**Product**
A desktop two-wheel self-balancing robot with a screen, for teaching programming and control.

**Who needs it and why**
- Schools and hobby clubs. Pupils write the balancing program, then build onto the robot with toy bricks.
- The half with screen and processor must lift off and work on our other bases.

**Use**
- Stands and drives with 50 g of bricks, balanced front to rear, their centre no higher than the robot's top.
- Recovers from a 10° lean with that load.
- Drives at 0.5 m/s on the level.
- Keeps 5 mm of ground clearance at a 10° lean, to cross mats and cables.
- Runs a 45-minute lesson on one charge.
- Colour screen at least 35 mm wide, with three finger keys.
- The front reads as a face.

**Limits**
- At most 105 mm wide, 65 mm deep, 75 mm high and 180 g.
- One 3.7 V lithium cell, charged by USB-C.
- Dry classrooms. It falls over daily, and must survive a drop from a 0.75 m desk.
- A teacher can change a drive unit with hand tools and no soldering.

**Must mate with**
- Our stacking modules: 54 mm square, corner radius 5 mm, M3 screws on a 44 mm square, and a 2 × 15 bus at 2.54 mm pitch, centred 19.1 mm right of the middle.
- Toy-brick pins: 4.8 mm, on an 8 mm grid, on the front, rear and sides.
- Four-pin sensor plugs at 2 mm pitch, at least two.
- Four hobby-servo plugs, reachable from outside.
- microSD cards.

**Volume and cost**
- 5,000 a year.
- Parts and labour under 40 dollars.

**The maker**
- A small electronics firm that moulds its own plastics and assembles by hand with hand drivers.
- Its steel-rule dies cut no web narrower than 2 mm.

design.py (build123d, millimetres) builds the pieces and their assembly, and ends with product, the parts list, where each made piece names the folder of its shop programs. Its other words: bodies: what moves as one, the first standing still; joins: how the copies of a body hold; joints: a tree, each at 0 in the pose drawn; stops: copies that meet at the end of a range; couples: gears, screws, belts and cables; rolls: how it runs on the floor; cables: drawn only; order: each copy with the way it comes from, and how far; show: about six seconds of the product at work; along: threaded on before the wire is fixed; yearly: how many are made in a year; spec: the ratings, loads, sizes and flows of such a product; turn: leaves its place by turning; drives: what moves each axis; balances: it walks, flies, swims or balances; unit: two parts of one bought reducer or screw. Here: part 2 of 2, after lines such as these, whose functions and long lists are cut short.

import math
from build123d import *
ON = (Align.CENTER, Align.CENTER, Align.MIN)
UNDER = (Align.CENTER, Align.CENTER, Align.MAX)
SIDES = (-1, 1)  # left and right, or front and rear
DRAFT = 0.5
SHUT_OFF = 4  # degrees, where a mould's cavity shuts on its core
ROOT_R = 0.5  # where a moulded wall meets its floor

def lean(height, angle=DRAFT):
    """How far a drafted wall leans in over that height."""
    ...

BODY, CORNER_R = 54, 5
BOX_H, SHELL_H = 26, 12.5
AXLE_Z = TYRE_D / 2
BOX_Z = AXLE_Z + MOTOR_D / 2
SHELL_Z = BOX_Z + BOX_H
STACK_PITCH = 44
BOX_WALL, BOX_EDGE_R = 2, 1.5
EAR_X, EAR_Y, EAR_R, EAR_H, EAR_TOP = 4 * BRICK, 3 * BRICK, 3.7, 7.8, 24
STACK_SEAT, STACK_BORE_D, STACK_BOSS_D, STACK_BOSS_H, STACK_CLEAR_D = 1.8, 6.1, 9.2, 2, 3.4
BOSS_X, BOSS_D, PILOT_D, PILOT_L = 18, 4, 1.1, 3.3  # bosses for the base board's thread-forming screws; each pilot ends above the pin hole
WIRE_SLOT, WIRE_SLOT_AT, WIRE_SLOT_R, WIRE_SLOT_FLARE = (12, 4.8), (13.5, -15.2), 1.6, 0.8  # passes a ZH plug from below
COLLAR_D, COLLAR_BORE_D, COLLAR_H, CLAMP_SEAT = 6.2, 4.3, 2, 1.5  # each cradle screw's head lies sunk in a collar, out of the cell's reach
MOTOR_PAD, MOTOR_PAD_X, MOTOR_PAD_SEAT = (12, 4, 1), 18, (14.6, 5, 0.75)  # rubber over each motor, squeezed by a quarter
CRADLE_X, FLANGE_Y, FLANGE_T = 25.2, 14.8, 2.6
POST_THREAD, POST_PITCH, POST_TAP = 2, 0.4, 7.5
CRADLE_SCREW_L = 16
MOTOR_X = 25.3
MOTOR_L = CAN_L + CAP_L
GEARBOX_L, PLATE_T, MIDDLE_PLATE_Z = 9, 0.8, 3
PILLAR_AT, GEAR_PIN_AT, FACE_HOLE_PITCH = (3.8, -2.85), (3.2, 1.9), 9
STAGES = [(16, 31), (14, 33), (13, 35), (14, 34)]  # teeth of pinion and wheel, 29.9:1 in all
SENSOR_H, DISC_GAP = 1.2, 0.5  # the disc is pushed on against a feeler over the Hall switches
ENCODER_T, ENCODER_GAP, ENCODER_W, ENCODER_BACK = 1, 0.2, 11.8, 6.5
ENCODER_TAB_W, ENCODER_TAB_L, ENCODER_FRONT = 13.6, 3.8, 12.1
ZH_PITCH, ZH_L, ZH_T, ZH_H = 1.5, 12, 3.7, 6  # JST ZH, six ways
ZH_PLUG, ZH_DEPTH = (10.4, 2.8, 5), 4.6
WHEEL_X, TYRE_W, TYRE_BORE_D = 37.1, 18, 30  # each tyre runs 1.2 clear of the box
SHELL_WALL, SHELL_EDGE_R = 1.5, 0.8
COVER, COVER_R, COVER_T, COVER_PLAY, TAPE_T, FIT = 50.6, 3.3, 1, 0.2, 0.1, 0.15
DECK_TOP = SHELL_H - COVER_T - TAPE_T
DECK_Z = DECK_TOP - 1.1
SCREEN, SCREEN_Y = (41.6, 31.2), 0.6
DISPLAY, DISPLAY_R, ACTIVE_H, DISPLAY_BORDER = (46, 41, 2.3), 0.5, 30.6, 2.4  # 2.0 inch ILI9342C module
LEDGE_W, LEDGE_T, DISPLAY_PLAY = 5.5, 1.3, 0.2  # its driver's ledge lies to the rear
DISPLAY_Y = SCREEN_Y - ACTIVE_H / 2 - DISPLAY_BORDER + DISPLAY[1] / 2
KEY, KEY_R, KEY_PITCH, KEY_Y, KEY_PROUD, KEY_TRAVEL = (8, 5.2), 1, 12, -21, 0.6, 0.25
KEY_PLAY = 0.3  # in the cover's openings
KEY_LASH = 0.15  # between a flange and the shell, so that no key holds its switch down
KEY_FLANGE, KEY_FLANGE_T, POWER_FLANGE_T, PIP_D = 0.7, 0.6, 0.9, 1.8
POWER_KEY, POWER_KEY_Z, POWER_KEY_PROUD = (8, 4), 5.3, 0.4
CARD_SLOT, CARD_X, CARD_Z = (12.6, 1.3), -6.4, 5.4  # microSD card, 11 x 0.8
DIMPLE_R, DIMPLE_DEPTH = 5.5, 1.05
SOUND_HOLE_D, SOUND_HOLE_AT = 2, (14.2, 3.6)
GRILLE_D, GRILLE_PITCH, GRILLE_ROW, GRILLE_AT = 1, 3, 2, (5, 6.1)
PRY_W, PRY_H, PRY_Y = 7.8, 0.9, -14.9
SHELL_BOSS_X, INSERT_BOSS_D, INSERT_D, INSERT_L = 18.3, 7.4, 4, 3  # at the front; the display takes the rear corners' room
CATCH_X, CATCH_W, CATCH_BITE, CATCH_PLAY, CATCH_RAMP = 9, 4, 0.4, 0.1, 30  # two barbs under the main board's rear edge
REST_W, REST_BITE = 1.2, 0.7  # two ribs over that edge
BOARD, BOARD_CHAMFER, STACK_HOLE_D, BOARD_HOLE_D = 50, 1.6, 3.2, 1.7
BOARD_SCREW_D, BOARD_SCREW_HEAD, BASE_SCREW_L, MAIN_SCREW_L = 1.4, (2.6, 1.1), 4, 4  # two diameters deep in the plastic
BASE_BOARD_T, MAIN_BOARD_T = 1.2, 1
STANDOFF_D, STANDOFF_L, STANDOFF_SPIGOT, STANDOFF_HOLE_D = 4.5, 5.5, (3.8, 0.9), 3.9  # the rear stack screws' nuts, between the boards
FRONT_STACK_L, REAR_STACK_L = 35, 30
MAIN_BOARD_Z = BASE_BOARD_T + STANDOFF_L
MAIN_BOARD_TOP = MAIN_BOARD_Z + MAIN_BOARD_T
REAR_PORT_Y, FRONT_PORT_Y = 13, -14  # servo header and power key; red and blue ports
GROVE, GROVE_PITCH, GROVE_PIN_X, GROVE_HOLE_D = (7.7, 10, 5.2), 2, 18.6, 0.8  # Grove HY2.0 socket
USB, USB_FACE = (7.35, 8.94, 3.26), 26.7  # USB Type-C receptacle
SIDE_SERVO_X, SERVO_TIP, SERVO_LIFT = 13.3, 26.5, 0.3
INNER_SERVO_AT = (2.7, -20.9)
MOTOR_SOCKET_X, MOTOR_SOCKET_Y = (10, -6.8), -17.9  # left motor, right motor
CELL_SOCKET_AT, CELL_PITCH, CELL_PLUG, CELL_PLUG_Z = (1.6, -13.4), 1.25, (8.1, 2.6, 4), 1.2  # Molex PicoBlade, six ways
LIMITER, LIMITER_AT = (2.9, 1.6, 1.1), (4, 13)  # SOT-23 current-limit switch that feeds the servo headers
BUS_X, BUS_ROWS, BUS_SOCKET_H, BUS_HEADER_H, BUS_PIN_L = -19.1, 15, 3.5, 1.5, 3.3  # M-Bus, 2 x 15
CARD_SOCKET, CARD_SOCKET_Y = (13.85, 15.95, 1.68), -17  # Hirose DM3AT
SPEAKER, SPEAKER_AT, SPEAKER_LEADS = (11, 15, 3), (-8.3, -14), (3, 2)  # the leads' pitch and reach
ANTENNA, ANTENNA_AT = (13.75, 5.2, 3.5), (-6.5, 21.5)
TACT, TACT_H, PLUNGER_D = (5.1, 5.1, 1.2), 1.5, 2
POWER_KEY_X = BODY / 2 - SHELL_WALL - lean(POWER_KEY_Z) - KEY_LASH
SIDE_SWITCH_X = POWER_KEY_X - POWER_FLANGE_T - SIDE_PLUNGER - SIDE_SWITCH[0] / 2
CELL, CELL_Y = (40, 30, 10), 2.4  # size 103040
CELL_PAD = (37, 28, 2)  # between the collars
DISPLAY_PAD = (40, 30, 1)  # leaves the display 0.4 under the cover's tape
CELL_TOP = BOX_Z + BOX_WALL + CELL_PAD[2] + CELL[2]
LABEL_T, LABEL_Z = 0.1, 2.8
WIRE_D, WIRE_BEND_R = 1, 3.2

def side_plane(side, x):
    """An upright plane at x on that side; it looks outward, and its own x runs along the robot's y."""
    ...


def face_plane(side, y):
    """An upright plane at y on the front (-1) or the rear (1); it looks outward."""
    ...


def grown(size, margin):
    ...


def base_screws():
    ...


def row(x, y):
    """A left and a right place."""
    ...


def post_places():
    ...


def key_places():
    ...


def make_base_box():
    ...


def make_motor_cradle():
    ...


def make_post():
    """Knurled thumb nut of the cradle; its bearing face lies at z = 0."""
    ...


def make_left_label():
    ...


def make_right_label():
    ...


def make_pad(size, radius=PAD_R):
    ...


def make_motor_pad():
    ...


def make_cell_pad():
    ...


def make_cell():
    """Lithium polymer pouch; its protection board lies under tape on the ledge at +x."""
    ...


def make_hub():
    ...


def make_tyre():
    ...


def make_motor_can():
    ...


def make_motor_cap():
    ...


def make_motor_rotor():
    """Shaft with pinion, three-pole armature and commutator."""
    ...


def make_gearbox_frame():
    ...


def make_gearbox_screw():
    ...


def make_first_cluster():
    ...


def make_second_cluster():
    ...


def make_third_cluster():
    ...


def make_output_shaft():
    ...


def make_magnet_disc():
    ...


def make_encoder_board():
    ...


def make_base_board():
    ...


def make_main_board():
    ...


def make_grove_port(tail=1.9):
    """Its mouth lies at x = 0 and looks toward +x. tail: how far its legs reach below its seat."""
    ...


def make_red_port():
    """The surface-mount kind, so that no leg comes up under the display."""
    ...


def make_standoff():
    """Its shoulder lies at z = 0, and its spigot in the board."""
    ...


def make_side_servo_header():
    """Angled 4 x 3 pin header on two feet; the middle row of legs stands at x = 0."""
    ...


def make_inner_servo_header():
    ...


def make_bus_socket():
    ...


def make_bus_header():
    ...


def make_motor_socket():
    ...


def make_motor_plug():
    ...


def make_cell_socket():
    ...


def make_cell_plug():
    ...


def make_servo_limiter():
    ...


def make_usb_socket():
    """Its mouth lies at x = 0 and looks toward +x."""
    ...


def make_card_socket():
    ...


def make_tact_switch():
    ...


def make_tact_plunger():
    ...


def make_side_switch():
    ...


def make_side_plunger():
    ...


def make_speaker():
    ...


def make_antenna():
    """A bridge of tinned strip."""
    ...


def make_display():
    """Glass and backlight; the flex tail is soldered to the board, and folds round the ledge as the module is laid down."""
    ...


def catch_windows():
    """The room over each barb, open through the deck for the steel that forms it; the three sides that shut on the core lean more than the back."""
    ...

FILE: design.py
def make_shell():
    inner = BODY - 2 * SHELL_WALL
    with BuildPart() as shell:
        with BuildSketch():
            RectangleRounded(BODY, BODY, CORNER_R)
        extrude(amount=SHELL_H, taper=DRAFT)
        fillet(shell.edges().group_by(Axis.Z)[-1], SHELL_EDGE_R)
        with BuildSketch():
            RectangleRounded(inner, inner, CORNER_R - SHELL_WALL)
        extrude(amount=DECK_Z, taper=DRAFT, mode=Mode.SUBTRACT)
        fillet(shell.faces().filter_by(Plane.XY).sort_by(Axis.Z)[1].edges(), ROOT_R)
        with BuildSketch(Plane.XY.offset(DECK_TOP)):
            RectangleRounded(*grown((COVER, COVER), COVER_PLAY), COVER_R + COVER_PLAY)
        extrude(amount=SHELL_H - DECK_TOP, mode=Mode.SUBTRACT)

        # Front bosses for the inserts and the board's screws
        height, front = DECK_Z - MAIN_BOARD_TOP, -STACK_PITCH / 2
        with Locations((0, 0, DECK_Z)), row(STACK_PITCH / 2, front):
            Cone(INSERT_BOSS_D / 2 - 2 * lean(height), INSERT_BOSS_D / 2, height, align=UNDER)
        with BuildSketch(Plane.XY.offset(DECK_Z)):
            with row(SHELL_BOSS_X, front - 1):
                SlotCenterToCenter(2, BOSS_D, rotation=90)
        extrude(amount=-height, taper=2 * DRAFT)
        with Locations(Plane((0, 0, MAIN_BOARD_TOP), x_dir=(-1, 0, 0), z_dir=(0, 0, -1))):
            with row(STACK_PITCH / 2, front):
                Hole(STACK_HOLE_D / 2)
                Cone(INSERT_D / 2 - 1.5 * lean(INSERT_L), INSERT_D / 2, INSERT_L, align=UNDER, mode=Mode.SUBTRACT)
            with row(SHELL_BOSS_X, front):
                CounterSinkHole(PILOT_D / 2, 0.9, counter_sink_angle=90)

        # Rear wall: the board's edge snaps in between two ribs and two barbs
        with BuildSketch(Plane.XY.offset(DECK_Z)):
            with row(SHELL_BOSS_X, BOARD / 2 - REST_BITE):
                Rectangle(REST_W, SHELL_WALL, align=(Align.CENTER, Align.MIN))
        extrude(amount=-height, taper=DRAFT)
        tip, root, nose = BOARD / 2 - CATCH_BITE, inner / 2 + 0.2, MAIN_BOARD_Z - CATCH_PLAY - 0.4
        with BuildPart():  # the barbs' sides lean with their windows'
            with BuildSketch(Plane.YZ):
                Polygon((tip, DECK_Z), (tip, nose), (root, nose - (root - tip) / math.tan(math.radians(CATCH_RAMP))), (root, DECK_Z), align=None)
            extrude(amount=CATCH_X + CATCH_W, both=True)
            with BuildSketch():
                with row(CATCH_X, tip):
                    Rectangle(CATCH_W - 2 * lean(MAIN_BOARD_Z - CATCH_PLAY, SHUT_OFF), 2 * SHELL_WALL)
            extrude(amount=DECK_Z, taper=-SHUT_OFF, mode=Mode.INTERSECT)
        add(catch_windows(), mode=Mode.SUBTRACT)

        # Windows in the deck
        with BuildSketch(Plane.XY.offset(DECK_Z)):
            with Locations((0, DISPLAY_Y)):
                RectangleRounded(*grown(DISPLAY, DISPLAY_PLAY), DISPLAY_R)
            with key_places():
                RectangleRounded(*grown(KEY, FIT), KEY_R + FIT)
        extrude(amount=SHELL_H, mode=Mode.SUBTRACT)

        # Left wall: power key, USB-C and the red port
        with BuildSketch(side_plane(-1, BODY / 2)):
            with Locations((-REAR_PORT_Y, POWER_KEY_Z)):
                RectangleRounded(*grown(POWER_KEY, FIT), KEY_R + FIT)
            with Locations((0, MAIN_BOARD_Z - USB[2] / 2)):
                RectangleRounded(*grown(USB[1:], 0.2), 1.7)
            with Locations((-FRONT_PORT_Y, MAIN_BOARD_Z - GROVE[2] / 2)):
                Rectangle(*grown(GROVE[1:], 0.2))
        extrude(amount=-SHELL_WALL - 0.5, mode=Mode.SUBTRACT)

        # Right wall: speaker holes and the notch for prying the units apart
        with BuildSketch(side_plane(1, BODY / 2)):
            with Locations(GRILLE_AT):
                with GridLocations(GRILLE_PITCH, 2 * GRILLE_ROW, 9, 2):
                    Circle(GRILLE_D / 2)
                with GridLocations(GRILLE_PITCH, 0, 8, 1):
                    Circle(GRILLE_D / 2)
            with Locations((PRY_Y, 0)):
                Trapezoid(PRY_W, PRY_H, 45, align=(Align.CENTER, Align.MIN))
        extrude(amount=-SHELL_WALL - 0.5, mode=Mode.SUBTRACT)

        # Front wall: card slot with its finger dimple, and the sound hole
        with BuildSketch(face_plane(-1, BODY / 2)):
            with Locations((CARD_X, CARD_Z)):
                RectangleRounded(*CARD_SLOT, 0.4)
            with Locations(SOUND_HOLE_AT):
                Circle(SOUND_HOLE_D / 2)
        extrude(amount=-SHELL_WALL - 0.5, mode=Mode.SUBTRACT)
        with Locations((CARD_X, DIMPLE_DEPTH - DIMPLE_R - BODY / 2, CARD_Z)):
            Sphere(DIMPLE_R, mode=Mode.SUBTRACT)
    return shell.part


def make_key():
    """The top of its flange lies at z = 0."""
    height = SHELL_H + KEY_PROUD - DECK_Z + KEY_LASH
    with BuildPart() as key:
        with BuildSketch():
            RectangleRounded(*KEY, KEY_R)
        extrude(amount=height, taper=DRAFT)
        fillet(key.edges().group_by(Axis.Z)[-1], 0.3)
        with BuildSketch():  # flange, coring and pip
            RectangleRounded(KEY[0], KEY[1] + 2 * KEY_FLANGE, 0.5)
        extrude(amount=-KEY_FLANGE_T)
        with BuildSketch(Plane.XY.offset(-KEY_FLANGE_T)):
            with GridLocations(4, 0, 2, 1):
                SlotOverall(3, 2, rotation=90)
        extrude(amount=height - 0.6, taper=2 * DRAFT, mode=Mode.SUBTRACT)
        Cylinder(PIP_D / 2, DECK_Z - KEY_LASH - MAIN_BOARD_TOP - TACT_H, align=UNDER)
    return key.part


def make_power_key():
    """The top of its flange lies at z = 0."""
    with BuildPart() as key:
        with BuildSketch():
            RectangleRounded(*POWER_KEY, KEY_R)
        extrude(amount=KEY_LASH + SHELL_WALL + POWER_KEY_PROUD, taper=DRAFT)
        fillet(key.edges().group_by(Axis.Z)[-1], 0.3)
        with BuildSketch():  # the flange stays below the board's edge
            with Locations((0, -0.8)):
                RectangleRounded(POWER_KEY[0] + 2 * KEY_FLANGE, POWER_KEY[1] - 0.2, 0.5)
        extrude(amount=-POWER_FLANGE_T)
    return key.part


def make_screen_cover():
    with BuildPart() as cover:
        with BuildSketch():
            RectangleRounded(COVER, COVER, COVER_R)
            with key_places():
                RectangleRounded(*grown(KEY, KEY_PLAY), KEY_R + KEY_PLAY, mode=Mode.SUBTRACT)
        extrude(amount=COVER_T)
    return cover.part


def make_cover_tape():
    with BuildPart() as tape:
        with BuildSketch():
            RectangleRounded(COVER, COVER, COVER_R)
            with Locations((0, SCREEN_Y)):
                Rectangle(*SCREEN, mode=Mode.SUBTRACT)
            with key_places():
                RectangleRounded(*grown(KEY, KEY_PLAY), KEY_R + KEY_PLAY, mode=Mode.SUBTRACT)
        extrude(amount=TAPE_T)
    return tape.part


def make_display_pad():
    return make_pad(DISPLAY_PAD)


# ---------------------------------------------------------------- standard fasteners, bearing on z = 0


def make_pan_screw(d, length, head_d, head_h):
    with BuildPart() as screw:
        Cylinder(head_d / 2, head_h, align=ON)
        fillet(screw.edges().group_by(Axis.Z)[-1], head_h / 2)
        with Locations((0, 0, head_h)), PolarLocations(0, 2, angular_range=180):
            Box(d, 0.4, head_h * 0.6, align=UNDER, mode=Mode.SUBTRACT)
        Cylinder(d / 2, length, align=UNDER)
        chamfer(screw.edges().group_by(Axis.Z)[0], 0.2)
    return screw.part


def make_cradle_screw():
    return make_pan_screw(POST_THREAD, CRADLE_SCREW_L, 4, 1.6)


def make_base_board_screw():
    return make_pan_screw(BOARD_SCREW_D, BASE_SCREW_L, *BOARD_SCREW_HEAD)


def make_main_board_screw():
    return make_pan_screw(BOARD_SCREW_D, MAIN_SCREW_L, *BOARD_SCREW_HEAD)


def make_button_screw(length):
    with BuildPart() as screw:
        with BuildSketch(Plane.XZ):
            with BuildLine():
                Polyline((1.2, 1.65), (0, 1.65), (0, -length), (1.15, -length), (1.5, 0.35 - length), (1.5, 0), (2.85, 0), (2.85, 0.25))
                RadiusArc((2.85, 0.25), (1.2, 1.65), -3.5)
            make_face()
        revolve(axis=Axis.Z)
        with BuildSketch(Plane.XY.offset(1.65)):
            RegularPolygon(1, 6, major_radius=False)
        extrude(amount=-1.1, mode=Mode.SUBTRACT)
    return screw.part


def make_stack_screw():
    return make_button_screw(FRONT_STACK_L)


def make_rear_stack_screw():
    return make_button_screw(REAR_STACK_L)


def make_insert():
    with BuildPart() as insert:
        Cylinder(INSERT_D / 2, INSERT_L, align=UNDER)
        Hole(1.5)
    return insert.part


# ---------------------------------------------------------------- places

FLIP = Rot(0, 180, 0)
ON_BASE_BOARD = Pos(Z=SHELL_Z) * FLIP
ON_MAIN_BOARD = Pos(Z=SHELL_Z + MAIN_BOARD_Z) * FLIP
MOTORS = [Location((side * MOTOR_X, 0, AXLE_Z), (0, side * 90, 0)) for side in SIDES]
WHEELS = [Location((side * WHEEL_X, 0, AXLE_Z), (0, side * 90, 0)) for side in SIDES]
ENCODERS = [motor * Pos(Z=-MOTOR_L - ENCODER_GAP) * FLIP for motor in MOTORS]
ENCODER_SOCKETS = [board * Location((0, ZH_H - ENCODER_FRONT, ENCODER_T + ZH_T / 2), (90, 0, 0)) for board in ENCODERS]
MOTOR_SOCKETS = [ON_BASE_BOARD * Location((x, MOTOR_SOCKET_Y, 0), (0, 0, -side * 90)) for x, side in zip(MOTOR_SOCKET_X, SIDES)]
CELL_SOCKET = ON_BASE_BOARD * Pos(*CELL_SOCKET_AT)
SIDE_SWITCH_PLACE = ON_MAIN_BOARD * Pos(SIDE_SWITCH_X, REAR_PORT_Y)
LABELS = [Pos(side * BODY / 2, 0, BOX_Z + EAR_TOP) * Rot(0, side * DRAFT, 0) * Pos(Z=LABEL_Z - EAR_TOP) * side_plane(side, 0).location for side in SIDES]
KEYS, POSTS = key_places().locations, post_places().locations
FRONT_STACK, REAR_STACK = [row(STACK_PITCH / 2, side * STACK_PITCH / 2).locations for side in SIDES]

if __name__ == "__main__":
    hub, tyre, post, motor_pad = make_hub(), make_tyre(), make_post(), make_motor_pad()
    can, cap, rotor, frame, shaft = make_motor_can(), make_motor_cap(), make_motor_rotor(), make_gearbox_frame(), make_output_shaft()
    first, second, third, gearbox_screw = make_first_cluster(), make_second_cluster(), make_third_cluster(), make_gearbox_screw()
    encoder_board, disc, zh_socket, zh_plug = make_encoder_board(), make_magnet_disc(), make_motor_socket(), make_motor_plug()
    grove, key, tact, plunger = make_grove_port(), make_key(), make_tact_switch(), make_tact_plunger()
    cradle_screw, base_screw, main_screw = make_cradle_screw(), make_base_board_screw(), make_main_board_screw()
    stack_screw, rear_stack_screw, insert, standoff = make_stack_screw(), make_rear_stack_screw(), make_insert(), make_standoff()
    assembly = Compound(children=[
        Pos(Z=BOX_Z) * make_base_box(),  # Base box-1
        Pos(Z=AXLE_Z) * make_motor_cradle(),  # Motor cradle-1
        *[Pos(Z=BOX_Z + CLAMP_SEAT) * at * cradle_screw for at in POSTS],  # Cradle screw
        *[Pos(side * MOTOR_PAD_X, 0, BOX_Z + MOTOR_PAD_SEAT[2] - MOTOR_PAD[2]) * motor_pad for side in SIDES],  # Motor pad
        *[Pos(Z=AXLE_Z - FLANGE_T) * at * post for at in POSTS],  # Post
        *[at * can for at in MOTORS],  # Motor can
        *[at * cap for at in MOTORS],  # Motor cap
        *[at * rotor for at in MOTORS],  # Motor rotor
        *[at * frame for at in MOTORS],  # Gearbox frame
        *[at * Pos(way * PILLAR_AT[0], way * PILLAR_AT[1], GEARBOX_L) * gearbox_screw for at in MOTORS for way in SIDES],  # Gearbox screw
        *[at * Pos(*GEAR_PIN_AT) * first for at in MOTORS],  # First cluster
        *[at * second for at in MOTORS],  # Second cluster
        *[at * Pos(-GEAR_PIN_AT[0], -GEAR_PIN_AT[1]) * third for at in MOTORS],  # Third cluster
        *[at * shaft for at in MOTORS],  # Output shaft
        *[at * Pos(Z=ENCODER_T + SENSOR_H + DISC_GAP) * disc for at in ENCODERS],  # Magnet disc
        *[at * encoder_board for at in ENCODERS],  # Encoder board
        *[at * zh_socket for at in ENCODER_SOCKETS],  # Encoder socket
        *[at * zh_socket for at in MOTOR_SOCKETS],  # Motor socket
        *[at * Pos(Z=ZH_H - ZH_DEPTH) * zh_plug for at in ENCODER_SOCKETS + MOTOR_SOCKETS],  # Harness plug
        *[at * hub for at in WHEELS],  # Hub
        *[at * tyre for at in WHEELS],  # Tyre
        Pos(0, CELL_Y, BOX_Z + BOX_WALL) * make_cell_pad(),  # Cell pad-1
        Pos(0, CELL_Y, BOX_Z + BOX_WALL + CELL_PAD[2]) * make_cell(),  # Cell-1
        ON_BASE_BOARD * Pos(Z=-BASE_BOARD_T) * make_base_board(),  # Base board-1
        ON_BASE_BOARD * Pos(BODY / 2, 0) * grove,  # Black port-1
        ON_BASE_BOARD * Pos(BODY / 2, FRONT_PORT_Y) * grove,  # Blue port-1
        ON_BASE_BOARD * Pos(SIDE_SERVO_X, REAR_PORT_Y) * make_side_servo_header(),  # Side servo header-1
        ON_BASE_BOARD * Pos(*INNER_SERVO_AT) * make_inner_servo_header(),  # Inner servo header-1
        ON_BASE_BOARD * Pos(*LIMITER_AT) * make_servo_limiter(),  # Servo limiter-1
        CELL_SOCKET * make_cell_socket(),  # Cell socket-1
        CELL_SOCKET * Pos(Z=CELL_PLUG_Z) * make_cell_plug(),  # Cell plug-1
        Pos(-BUS_X, 0, SHELL_Z + BASE_BOARD_T) * make_bus_socket(),  # Bus socket-1
        *[Pos(Z=SHELL_Z + BASE_BOARD_T) * at * base_screw for at in base_screws()],  # Base board screw
        *[Pos(Z=BOX_Z + STACK_SEAT) * at * FLIP * stack_screw for at in FRONT_STACK],  # Stack screw
        *[Pos(Z=BOX_Z + STACK_SEAT) * at * FLIP * rear_stack_screw for at in REAR_STACK],  # Rear stack screw
        LABELS[0] * make_left_label(),  # Left label-1
        LABELS[1] * make_right_label(),  # Right label-1
        Pos(Z=SHELL_Z) * make_shell(),  # Shell-1
        *[Pos(Z=SHELL_Z + MAIN_BOARD_TOP) * at * FLIP * insert for at in FRONT_STACK],  # Insert
        *[Pos(Z=SHELL_Z + DECK_Z - KEY_LASH) * at * key for at in KEYS],  # Key
        Pos(0, REAR_PORT_Y, SHELL_Z + POWER_KEY_Z) * side_plane(-1, POWER_KEY_X).location * make_power_key(),  # Power key-1
        ON_MAIN_BOARD * Pos(Z=-MAIN_BOARD_T) * make_main_board(),  # Main board-1
        *[ON_MAIN_BOARD * at * standoff for at in REAR_STACK],  # Standoff
        ON_MAIN_BOARD * Pos(BODY / 2, FRONT_PORT_Y) * make_red_port(),  # Red port-1
        ON_MAIN_BOARD * Pos(USB_FACE, 0) * make_usb_socket(),  # USB socket-1
        ON_MAIN_BOARD * Pos(-CARD_X, CARD_SOCKET_Y) * make_card_socket(),  # Card socket-1
        ON_MAIN_BOARD * Pos(BUS_X, 0) * make_bus_header(),  # Bus header-1
        ON_MAIN_BOARD * Pos(*SPEAKER_AT) * make_speaker(),  # Speaker-1
        ON_MAIN_BOARD * Pos(*ANTENNA_AT) * make_antenna(),  # Antenna-1
        SIDE_SWITCH_PLACE * make_side_switch(),  # Side switch-1
        SIDE_SWITCH_PLACE * make_side_plunger(),  # Side plunger-1
        *[Pos(Z=SHELL_Z + MAIN_BOARD_TOP) * at * tact for at in KEYS],  # Tact switch
        *[Pos(Z=SHELL_Z + MAIN_BOARD_TOP) * at * plunger for at in KEYS],  # Tact plunger
        *[Pos(Z=SHELL_Z + MAIN_BOARD_Z) * at * FLIP * main_screw for at in row(SHELL_BOSS_X, -STACK_PITCH / 2)],  # Main board screw
        Pos(0, DISPLAY_Y, SHELL_Z + MAIN_BOARD_TOP) * make_display_pad(),  # Display pad-1
        Pos(0, DISPLAY_Y, SHELL_Z + MAIN_BOARD_TOP + DISPLAY_PAD[2]) * make_display(),  # Display-1
        Pos(Z=SHELL_Z + DECK_TOP) * make_cover_tape(),  # Cover tape-1
        Pos(Z=SHELL_Z + DECK_TOP + TAPE_T) * make_screen_cover(),  # Screen cover-1
    ])


# ---------------------------------------------------------------- wiring


def motor_wire(motor, way):
    """One of a harness's six wires, counted from the top of the encoder's plug. Its loop over the cell lets the board stand up on the rim for plugging."""
    side = SIDES[motor]
    mouth = ZH_PLUG[2] - ZH_DEPTH + ZH_H - 1
    start = (side * abs(ENCODER_SOCKETS[motor].position.X), ENCODER_SOCKETS[motor].position.Y - mouth, AXLE_Z + (2.5 - way) * ZH_PITCH)
    loop_x, loop_r, run = 10, WIRE_BEND_R + way * 1.1, CELL_TOP + 1.5
    rise_x, rise_y = side * (loop_x + loop_r), WIRE_SLOT_AT[1] - 0.6
    end = (-MOTOR_SOCKET_X[motor], MOTOR_SOCKET_Y + (way - 2.5) * ZH_PITCH, SHELL_Z - mouth)
    return {"d": WIRE_D, "finish": "red plastic", "through": [
        ["body", start, [0, -1, 0]],
        ["body", (side * (10.4 + way * 0.3), -16.2, AXLE_Z + 2.3 - way * 1.25), [side, 0, 0]],
        ["body", (rise_x, rise_y, BOX_Z + 0.5), [0, 0, 1]],
        ["body", (rise_x, rise_y, run - WIRE_BEND_R), [0, 0, 1]],
        ["body", (rise_x, rise_y + WIRE_BEND_R, run), [0, 1, 0]],
        ["body", (rise_x, 0, run), [0, 1, 0]],
        ["body", (side * loop_x, loop_r, run), [-side, 0, 0]],
        ["body", (side * (loop_x - loop_r), 0, run), [0, -1, 0]],
        ["body", (end[0], end[1] + WIRE_BEND_R, run + 0.9), [0, -1, 0]],
        ["body", (end[0], end[1], run + 0.9 + WIRE_BEND_R), [0, 0, 1]],
        ["body", end, [0, 0, 1]]]}


def cell_wire(way):
    """One of the cell's six wires, from its protection board to its plug, with a loop for the same lift of the board."""
    y, low, high = 10.5 + way * CELL_PITCH, CELL_TOP + 1.5, CELL_TOP + 3.6
    end = (-CELL_SOCKET_AT[0] + (2.5 - way) * CELL_PITCH, CELL_SOCKET_AT[1], SHELL_Z - CELL_PLUG_Z - CELL_PLUG[2] + 1)
    return {"d": 0.9, "finish": "red plastic" if way > 2 else "black plastic", "through": [
        ["body", (CELL[0] / 2 - 2, y, CELL_TOP - 3), [0, 0, 1]],
        ["body", (13.5, y, low), [-1, 0, 0]],
        ["body", (-1, y, low + 1), [-1, 0, 0]],
        ["body", (end[0] - 5.5, 6.5, high), [0, -1, 0]],
        ["body", (end[0], end[1] + WIRE_BEND_R, high), [0, -1, 0]],
        ["body", (end[0], end[1], high + WIRE_BEND_R), [0, 0, 1]],
        ["body", end, [0, 0, 1]]]}


def speaker_wire(way):
    """From a tag on the speaker's side to its pad on the board."""
    x, y = -SPEAKER_AT[0] + way * SPEAKER_LEADS[0] / 2, SPEAKER_AT[1] + SPEAKER[1] / 2
    return {"d": 0.5, "finish": "red plastic" if way > 0 else "black plastic", "through": [
        ["body", (x, y, SHELL_Z + MAIN_BOARD_Z - 2), [0, 1, 0]],
        ["body", (x, y + SPEAKER_LEADS[1], SHELL_Z + MAIN_BOARD_Z), [0, 0, 1]]]}


def copies(name, count):
    return [f"{name}-{number}" for number in range(1, count + 1)]


def board_screw(length):
    return {"bought": f"blunt thread-forming pan head screw for plastics {BOARD_SCREW_D} x {length}", "material": "steel", "finish": "zinc steel", "grams": 0.09,
            "threads": [{"male": True, "d": BOARD_SCREW_D, "pitch": -0.5, "from": [0, 0, 0], "to": [0, 0, -length]}]}


def one_by_one(names, way, travel):
    return [{"put": [name], "from": way, "travel": travel} for name in names]


UP, DOWN, FRONT = [0, 0, 1], [0, 0, -1], [0, -1, 0]
DRIVES = [(1, "left", -1), (2, "right", 1)]  # copy, name and side
KEY_NAMES = ["left key", "middle key", "right key"]
GEARMOTOR = "N20 gear motor 6 V 0.17 A 530 rpm with 30:1 spur gearbox"
TACT_SWITCH, SIDE_TACT_SWITCH = "tact switch TS-1187A 12 V 50 mA", "side-push tact switch SKRT 12 V 50 mA"
GROVE_PORT = "Grove HY2.0 4-pin angled socket"
TRAIN = ["Output shaft", "Third cluster", "Second cluster", "First cluster", "Motor rotor"]  # from the wheel inward
SHAFTS = ["wheel", "third gear", "second gear", "first gear", "rotor"]
SHAFT_AT = [(0, 0), (-GEAR_PIN_AT[0], -GEAR_PIN_AT[1]), (0, 0), GEAR_PIN_AT, (0, 0)]

product = {
    "name": "M5Stack two-wheel self-balancing robot",
    "yearly": 5000,
    "pieces": {
        "Base box": {"folder": "base_box", "material": "ABS", "finish": "#4a4b4d plastic"},
        "Motor cradle": {"folder": "motor_cradle", "material": "ABS", "finish": "#4a4b4d plastic"},
        "Post": {"folder": "post", "material": "brass C360", "finish": "brass",
                 "threads": [{"male": False, "d": POST_THREAD, "pitch": POST_PITCH, "from": [0, 0, 0], "to": [0, 0, -POST_TAP]}]},
        "Motor pad": {"folder": "motor_pad", "material": "rubber EPDM", "finish": "black rubber"},
        "Hub": {"folder": "hub", "material": "ABS", "finish": "white plastic"},
        "Tyre": {"folder": "tyre", "material": "rubber NR", "finish": "black rubber"},
        "Shell": {"folder": "shell", "material": "PC-ABS", "finish": "#b4b5b9 plastic"},
        "Key": {"folder": "key", "material": "ABS", "finish": "#cfd0d3 plastic"},
        "Power key": {"folder": "power_key", "material": "PC", "finish": "#b0303c plastic"},
        "Screen cover": {"folder": "screen_cover", "material": "acrylic", "finish": "clear"},
        "Cover tape": {"folder": "cover_tape", "material": "PET", "finish": "black plastic"},
        "Display pad": {"folder": "display_pad", "material": "foam", "finish": "black foam"},
        "Cell pad": {"folder": "cell_pad", "material": "foam", "finish": "black foam"},
        "Left label": {"folder": "left_label", "material": "PET", "finish": "white plastic"},
        "Right label": {"folder": "right_label", "material": "PET", "finish": "#555352 plastic"},
        "Base board": {"folder": "base_board", "material": "FR4", "finish": "black plastic"},
        "Main board": {"folder": "main_board", "material": "FR4", "finish": "black plastic"},
        "Encoder board": {"folder": "encoder_board", "material": "FR4", "finish": "black plastic"},
        "Motor can": {"bought": GEARMOTOR, "material": "steel", "finish": "zinc steel", "grams": 3.6},
        "Motor cap": {"bought": GEARMOTOR, "material": "PA6", "finish": "black plastic", "grams": 0.3},
        "Motor rotor": {"bought": GEARMOTOR, "material": "steel", "finish": "copper", "grams": 1.6},
        "Gearbox frame": {"bought": GEARMOTOR, "material": "brass", "finish": "brass", "grams": 2.6},
        "Gearbox screw": {"bought": GEARMOTOR, "material": "steel", "finish": "zinc steel", "grams": 0.015},
        "First cluster": {"bought": GEARMOTOR, "material": "steel", "finish": "steel", "grams": 0.2},
        "Second cluster": {"bought": GEARMOTOR, "material": "steel", "finish": "steel", "grams": 0.2},
        "Third cluster": {"bought": GEARMOTOR, "material": "steel", "finish": "steel", "grams": 0.2},
        "Output shaft": {"bought": GEARMOTOR, "material": "steel", "finish": "steel", "grams": 0.9},
        "Magnet disc": {"bought": "six-pole encoder magnet disc 9 x 2", "material": "bonded ferrite", "finish": "dark grey plastic", "grams": 0.45},
        "Encoder socket": {"bought": "JST ZH 6-pin side-entry socket 1 A", "material": "PA6", "finish": "white plastic", "grams": 0.3},
        "Motor socket": {"bought": "JST ZH 6-pin top-entry socket 1 A", "material": "PA6", "finish": "white plastic", "grams": 0.3},
        "Harness plug": {"bought": "JST ZH 6-pin plug 1 A, crimped on the harness", "material": "PA6", "finish": "white plastic", "grams": 0.5},
        "Cell": {"bought": "lithium polymer cell 103040 3.7 V 1200 mAh, 3 A discharge, with 3 A PTC fuse and a 3 A protection board that reads its own thermistor", "material": "foil pouch", "finish": "black plastic", "grams": 22},
        "Cell socket": {"bought": "1.25 mm 6-pin top-entry socket, 1 A a pin", "material": "PA6", "finish": "white plastic", "grams": 0.2},
        "Cell plug": {"bought": "1.25 mm 6-pin plug, 1 A a pin", "material": "PA6", "finish": "white plastic", "grams": 0.45},
        "Black port": {"bought": GROVE_PORT + ", black", "material": "PA6", "finish": "black plastic", "grams": 0.4},
        "Blue port": {"bought": GROVE_PORT + ", blue", "material": "PA6", "finish": "#1478c8 plastic", "grams": 0.4},
        "Red port": {"bought": GROVE_PORT + ", surface-mount, red", "material": "PA6", "finish": "#8c1a28 plastic", "grams": 0.4},
        "Side servo header": {"bought": "angled pin header 4 x 3, 2.54 mm", "material": "brass", "finish": "black plastic", "grams": 1.1},
        "Inner servo header": {"bought": "pin header 4 x 3, 2.54 mm", "material": "brass", "finish": "black plastic", "grams": 0.7},
        "Servo limiter": {"bought": "current-limit switch TPS2553, SOT-23, set to 0.8 A", "material": "epoxy", "finish": "black plastic", "grams": 0.02},
        "Bus socket": {"bought": "low socket strip 2 x 15, 2.54 mm", "material": "PA6", "finish": "black plastic", "grams": 1.3},
        "Bus header": {"bought": "low pin header 2 x 15, 2.54 mm", "material": "brass", "finish": "black plastic", "grams": 1.3},
        "USB socket": {"bought": "USB-C 16-pin receptacle 5 V 3 A", "material": "stainless steel", "finish": "stainless steel", "grams": 0.6},
        "Card socket": {"bought": "microSD push-push socket DM3AT", "material": "stainless steel", "finish": "stainless steel", "grams": 0.6},
        "Speaker": {"bought": "speaker 15 x 11 mm 8 ohm 1 W, self-adhesive", "material": "steel", "finish": "black plastic", "grams": 1.5},
        "Antenna": {"bought": "2.4 GHz surface-mount strip antenna", "material": "nickel silver", "finish": "steel", "grams": 0.3},
        "Display": {"bought": "2.0 inch 320 x 240 ILI9342C display module 46 x 41, 3.3 V 0.2 W, with flex tail", "material": "glass", "finish": "#85878a plastic", "grams": 9},
        "Tact switch": {"bought": TACT_SWITCH, "material": "PA6", "finish": "steel", "grams": 0.08},
        "Tact plunger": {"bought": TACT_SWITCH, "material": "brass", "finish": "brass", "grams": 0.02},
        "Side switch": {"bought": SIDE_TACT_SWITCH, "material": "PA6", "finish": "steel", "grams": 0.08},
        "Side plunger": {"bought": SIDE_TACT_SWITCH, "material": "PA6", "finish": "black plastic", "grams": 0.01},
        "Cradle screw": {"bought": f"ISO7045 M2x{CRADLE_SCREW_L}"},  # with a nylon locking patch, its post finger-tight at 0.02 N m
        "Base board screw": board_screw(BASE_SCREW_L),
        "Main board screw": board_screw(MAIN_SCREW_L),
        # Both with a nylon locking patch, tightened to 0.1 N m
        "Stack screw": {"bought": f"ISO7380 M3x{FRONT_STACK_L}"},
        "Rear stack screw": {"bought": f"ISO7380 M3x{REAR_STACK_L}"},
        "Insert": {"bought": "INSERT M3x3"},
        "Standoff": {"bought": f"surface-mount solder standoff M3 x {STANDOFF_L}, tinned brass", "material": "brass", "finish": "brass", "grams": 0.45,
                     "threads": [{"male": False, "d": 3, "pitch": 0.5, "from": [0, 0, STANDOFF_L], "to": [0, 0, -STANDOFF_SPIGOT[1]]}]},
    },
    "bodies": {
        "body": ["Base box-1"],
        **{f"{name} wheel": [f"Output shaft-{n}", f"Hub-{n}", f"Tyre-{n}"] for n, name, _ in DRIVES},
        **{f"{name} {SHAFTS[k]}": [f"{TRAIN[k]}-{n}"] for n, name, _ in DRIVES for k in (1, 2, 3)},
        **{f"{name} rotor": [f"Motor rotor-{n}", f"Magnet disc-{n}"] for n, name, _ in DRIVES},
        # A key only lies against its switch's plunger, and the switch's dome returns both
        **{name: [f"Key-{n}", f"Tact plunger-{n}"] for n, name in enumerate(KEY_NAMES, 1)},
        "power key": ["Power key-1", "Side plunger-1"],
    },
    # The cradle holds the motors by their flats and their inner plates, and presses them into their pads; that needs no join.
    "joins": [
        # A tyre is stretched over its hub, and a plug is held by its contacts as well as its housing
        *[[f"{a}-{n}", f"{b}-{n}", how] for n in (1, 2) for a, b, how in [
            ("Hub", "Output shaft", "press"), ("Tyre", "Hub", "press"), ("Magnet disc", "Motor rotor", "press"),
            ("Encoder board", "Motor cap", "solder"), ("Encoder socket", "Encoder board", "solder"), ("Harness plug", "Encoder socket", "press")]],
        *[[f"Harness plug-{n + 2}", f"Motor socket-{n}", "press"] for n in (1, 2)],
        ["Cell plug-1", "Cell socket-1", "press"],
        *[[part, "Base board-1", "solder"] for part in ["Black port-1", "Blue port-1", "Side servo header-1", "Inner servo header-1", "Servo limiter-1", "Cell socket-1", "Bus socket-1", *copies("Motor socket", 2)]],
        *[[part, "Main board-1", "solder"] for part in ["Red port-1", "USB socket-1", "Card socket-1", "Bus header-1", "Antenna-1", "Side switch-1", "Display-1", *copies("Tact switch", 3), *copies("Standoff", 2)]],
        ["Main board-1", "Shell-1", "snap"],
        *[[insert, "Shell-1", "press"] for insert in copies("Insert", 2)],  # knurled and melted in
        # Pads, labels, speaker and tape are self-adhesive
        *[[pad, "Base box-1", "glue"] for pad in copies("Motor pad", 2)],
        *[[a + "-1", b + "-1", "glue"] for a, b in [
            ("Cell pad", "Base box"), ("Cell", "Cell pad"), ("Left label", "Base box"), ("Right label", "Base box"), ("Speaker", "Main board"),
            ("Display pad", "Main board"), ("Display", "Display pad"), ("Cover tape", "Shell"), ("Screen cover", "Cover tape")]],
    ],
    "joints": [
        *[{"name": f"{name} {shaft}", "type": "hinge", "on": "body", "moves": f"{name} {shaft}", "at": list((MOTORS[n - 1] * Pos(*at, GEARBOX_L / 2)).position), "axis": [1, 0, 0]}
          for n, name, _ in DRIVES for shaft, at in zip(SHAFTS, SHAFT_AT)],
        *[{"name": name, "type": "slide", "on": "body", "moves": name, "at": [at.position.X, KEY_Y, SHELL_Z + DECK_Z], "axis": DOWN, "range": [-KEY_LASH, KEY_TRAVEL]}
          for name, at in zip(KEY_NAMES, KEYS)],
        {"name": "power key", "type": "slide", "on": "body", "moves": "power key", "at": [-POWER_KEY_X, REAR_PORT_Y, SHELL_Z + POWER_KEY_Z], "axis": [1, 0, 0], "range": [-KEY_LASH, KEY_TRAVEL]},
    ],
    "stops": [
        *[stop for n, name in enumerate(KEY_NAMES, 1) for stop in (
            {"joint": name, "at": -KEY_LASH, "between": [f"Key-{n}", "Shell-1"]},
            {"joint": name, "at": KEY_TRAVEL, "between": [f"Tact plunger-{n}", f"Tact switch-{n}"]})],
        {"joint": "power key", "at": -KEY_LASH, "between": ["Power key-1", "Shell-1"]},
        {"joint": "power key", "at": KEY_TRAVEL, "between": ["Side plunger-1", "Side switch-1"]},
    ],
    "couples": [{"follows": f"{name} {SHAFTS[k + 1]}", "drive": f"{name} {SHAFTS[k]}", "ratio": -wheel / pinion, "between": [f"{TRAIN[k + 1]}-{n}", f"{TRAIN[k]}-{n}"], "unit": True}
                for n, name, _ in DRIVES for k, (pinion, wheel) in enumerate(reversed(STAGES))],
    # Rated at 0.17 A; the peak is at the 0.4 A to which the bridge holds each motor
    "drives": [{"joint": f"{name} wheel", "by": [f"Gearbox frame-{n}", f"Output shaft-{n}"], "rated": 0.011, "peak": 0.028, "speed": 530 * 6} for n, name, _ in DRIVES],
    "rolls": {"along": FRONT, "wheels": [[f"{name} wheel", f"Tyre-{n}"] for n, name, _ in DRIVES]},
    "balances": True,

    # Rails: cell, 3.7 V 3 A, over the cell lead (three pins a pole) to the base board, and up the bus to the charger on the main board.
    #   5 V 0.3 A, from the main board's booster, down the bus; 3.3 V on each board, from its own regulator. This takes 0.45 A of the cell.
    #   6 V 0.8 A, from the base board's boost converter, for the dual bridge. This takes 0.6 A of the cell at the motors' rating, and 1.4 A at their peak.
    #     The converter runs in forced PWM, so that braking charges the cell and the rail stays at 6 V.
    #   Servos, 3.7 V: the switched cell, through a current-limit switch set to 0.8 A and never over 0.9 A, on both headers, for 3.7 V micro servos (none is fitted).
    #   USB, 5 V 0.6 A, held there by a current-limit switch ahead of the charger: the cell takes 0.75 A, and never over 1.05 A, whatever the program.
    #   The rails cross the bus by the socket's contact springs, which are not drawn
    # Left and right motor, 6 V, 0.17 A rated and 0.5 A stalled: bridges B and A of the DRV8848 (1 A each, chopping at 0.4 A), two wires of each harness.
    #   The base's microcontroller puts the bridge to sleep when a driven wheel gives no counts for a second.
    # Left and right encoder, 5 V 14 mA: PB12 to PB15 of the base's microcontroller, the other four wires.
    # Inertial sensor and magnetometer: on the main board's I2C bus. Speaker: its amplifier, two wires. No brakes.
    # Power key: one press starts or resets; two end the 5 V rail, which opens the base's power transistor and cuts both drives.
    "cables": [*[motor_wire(motor, way) for motor in (0, 1) for way in range(6)], *[cell_wire(way) for way in range(6)], *[speaker_wire(way) for way in SIDES]],
    "order": [
        *[step for n, name, side in DRIVES for step in [
            {"group": f"{name} encoder", "steps": [
                {"put": [f"Encoder board-{n}"]},
                {"put": [f"Encoder socket-{n}"], "from": [-side, 0, 0], "travel": 5}]},
            {"group": f"{name} motor", "steps": [
                {"put": [f"{part}-{n}" for part in ["Motor can", "Motor cap", "Gearbox frame", *TRAIN]] + [f"Gearbox screw-{2 * n - 1}", f"Gearbox screw-{2 * n}"]},
                {"put": [f"@{name} encoder"], "from": [-side, 0, 0], "travel": 10},
                {"put": [f"Magnet disc-{n}"], "from": [-side, 0, 0], "travel": 6},
                {"put": [f"Harness plug-{n}"], "from": FRONT, "travel": 10}]},
            {"group": f"{name} wheel", "steps": [
                {"put": [f"Hub-{n}"]},
                {"put": [f"Tyre-{n}"], "from": [side, 0, 0], "travel": 20}]}]],
        {"group": "main board", "steps": [
            {"put": ["Main board-1"]},
            *one_by_one(["USB socket-1", "Card socket-1", "Bus header-1", "Antenna-1", "Red port-1", *copies("Standoff", 2), "Speaker-1"], DOWN, 10),
            {"put": ["Side switch-1", "Side plunger-1"], "from": DOWN, "travel": 10},
            *[{"put": [f"Tact switch-{n}", f"Tact plunger-{n}"], "from": UP, "travel": 10} for n in (1, 2, 3)],
            *one_by_one(["Display pad-1", "Display-1"], UP, 10)]},
        {"group": "controller", "steps": [
            {"put": ["Shell-1"]},
            {"put": copies("Insert", 2), "from": DOWN, "travel": 15},
            {"put": copies("Key", 3), "from": DOWN, "travel": 15},
            {"put": ["Power key-1"], "path": [[4, 0, 0], [0, 0, -15]]},
            {"put": ["@main board"], "turn": {"at": [-BODY / 2 + 0.8, 0, SHELL_Z + 4], "axis": [0, 1, 0], "angle": 11}, "path": [[2.2, 0, -0.4], [0, 0, -20]]},
            {"put": copies("Main board screw", 2), "from": DOWN, "travel": 15},
            *one_by_one(["Cover tape-1", "Screen cover-1"], UP, 10)]},
        {"group": "box", "steps": [
            {"put": ["Base box-1"]},
            {"put": copies("Motor pad", 2), "from": DOWN, "travel": 5}]},
        {"put": ["Motor cradle-1"]},
        {"put": ["@left motor"], "from": UP, "travel": 20},
        {"put": ["@right motor"], "from": UP, "travel": 20},
        # The pegs locate the box; each screw then goes down through both pieces, and a driver holds it while its post is run on
        {"put": ["@box"], "from": UP, "travel": 25},
        {"put": copies("Cradle screw", 4), "from": UP, "travel": 45},
        {"put": copies("Post", 4), "from": DOWN, "travel": 12},
        # Each harness's free plug is pushed up through its flared slot while the box is empty
        *one_by_one(["Cell pad-1", "Cell-1"], UP, 30),
        {"group": "base board", "steps": [
            {"put": ["Base board-1"]},
            *one_by_one(["Servo limiter-1", "Cell socket-1", *copies("Motor socket", 2), "Inner servo header-1", "Side servo header-1", "Black port-1", "Blue port-1"], DOWN, 10),
            {"put": ["Bus socket-1"], "from": UP, "travel": 10},
            # The board stands on the front rim, its sockets in the open, and the three leads reach it there
            {"put": ["Harness plug-3", "Harness plug-4", "Cell plug-1"], "from": DOWN, "travel": 10}]},
        {"put": ["@base board"], "from": UP, "travel": 30},
        {"put": copies("Base board screw", 4), "from": UP, "travel": 12},
        {"put": ["@controller"], "from": UP, "travel": 15},
        {"put": copies("Stack screw", 2) + copies("Rear stack screw", 2), "from": DOWN, "travel": 45},
        *[step for n, name, side in DRIVES for step in one_by_one([f"{name.title()} label-1", f"@{name} wheel"], [side, 0, 0], 25)],
    ],
    "show": [
        {"move": {"power key": KEY_TRAVEL}, "seconds": 0.2},
        {"move": {"power key": 0}, "light": True, "seconds": 0.2},
        {"move": dict.fromkeys(KEY_NAMES, KEY_TRAVEL), "seconds": 0.2},
        {"move": dict.fromkeys(KEY_NAMES, 0), "seconds": 0.2},
        {"move": {"roll": 10}, "seconds": 0.3},
        {"move": {"roll": -10}, "seconds": 0.4},
        {"move": {"roll": 140}, "seconds": 1.6},
        {"move": {"roll": -15}, "seconds": 1.6},
        {"move": {"roll": 8}, "seconds": 0.5},
        {"move": {"roll": -4}, "seconds": 0.4},
        {"move": {"roll": 0}, "seconds": 0.4},
    ],
    "spec": {"size": [2 * WHEEL_X + TYRE_W, None, 65], "grams": 157, "volts": 3.7},
}
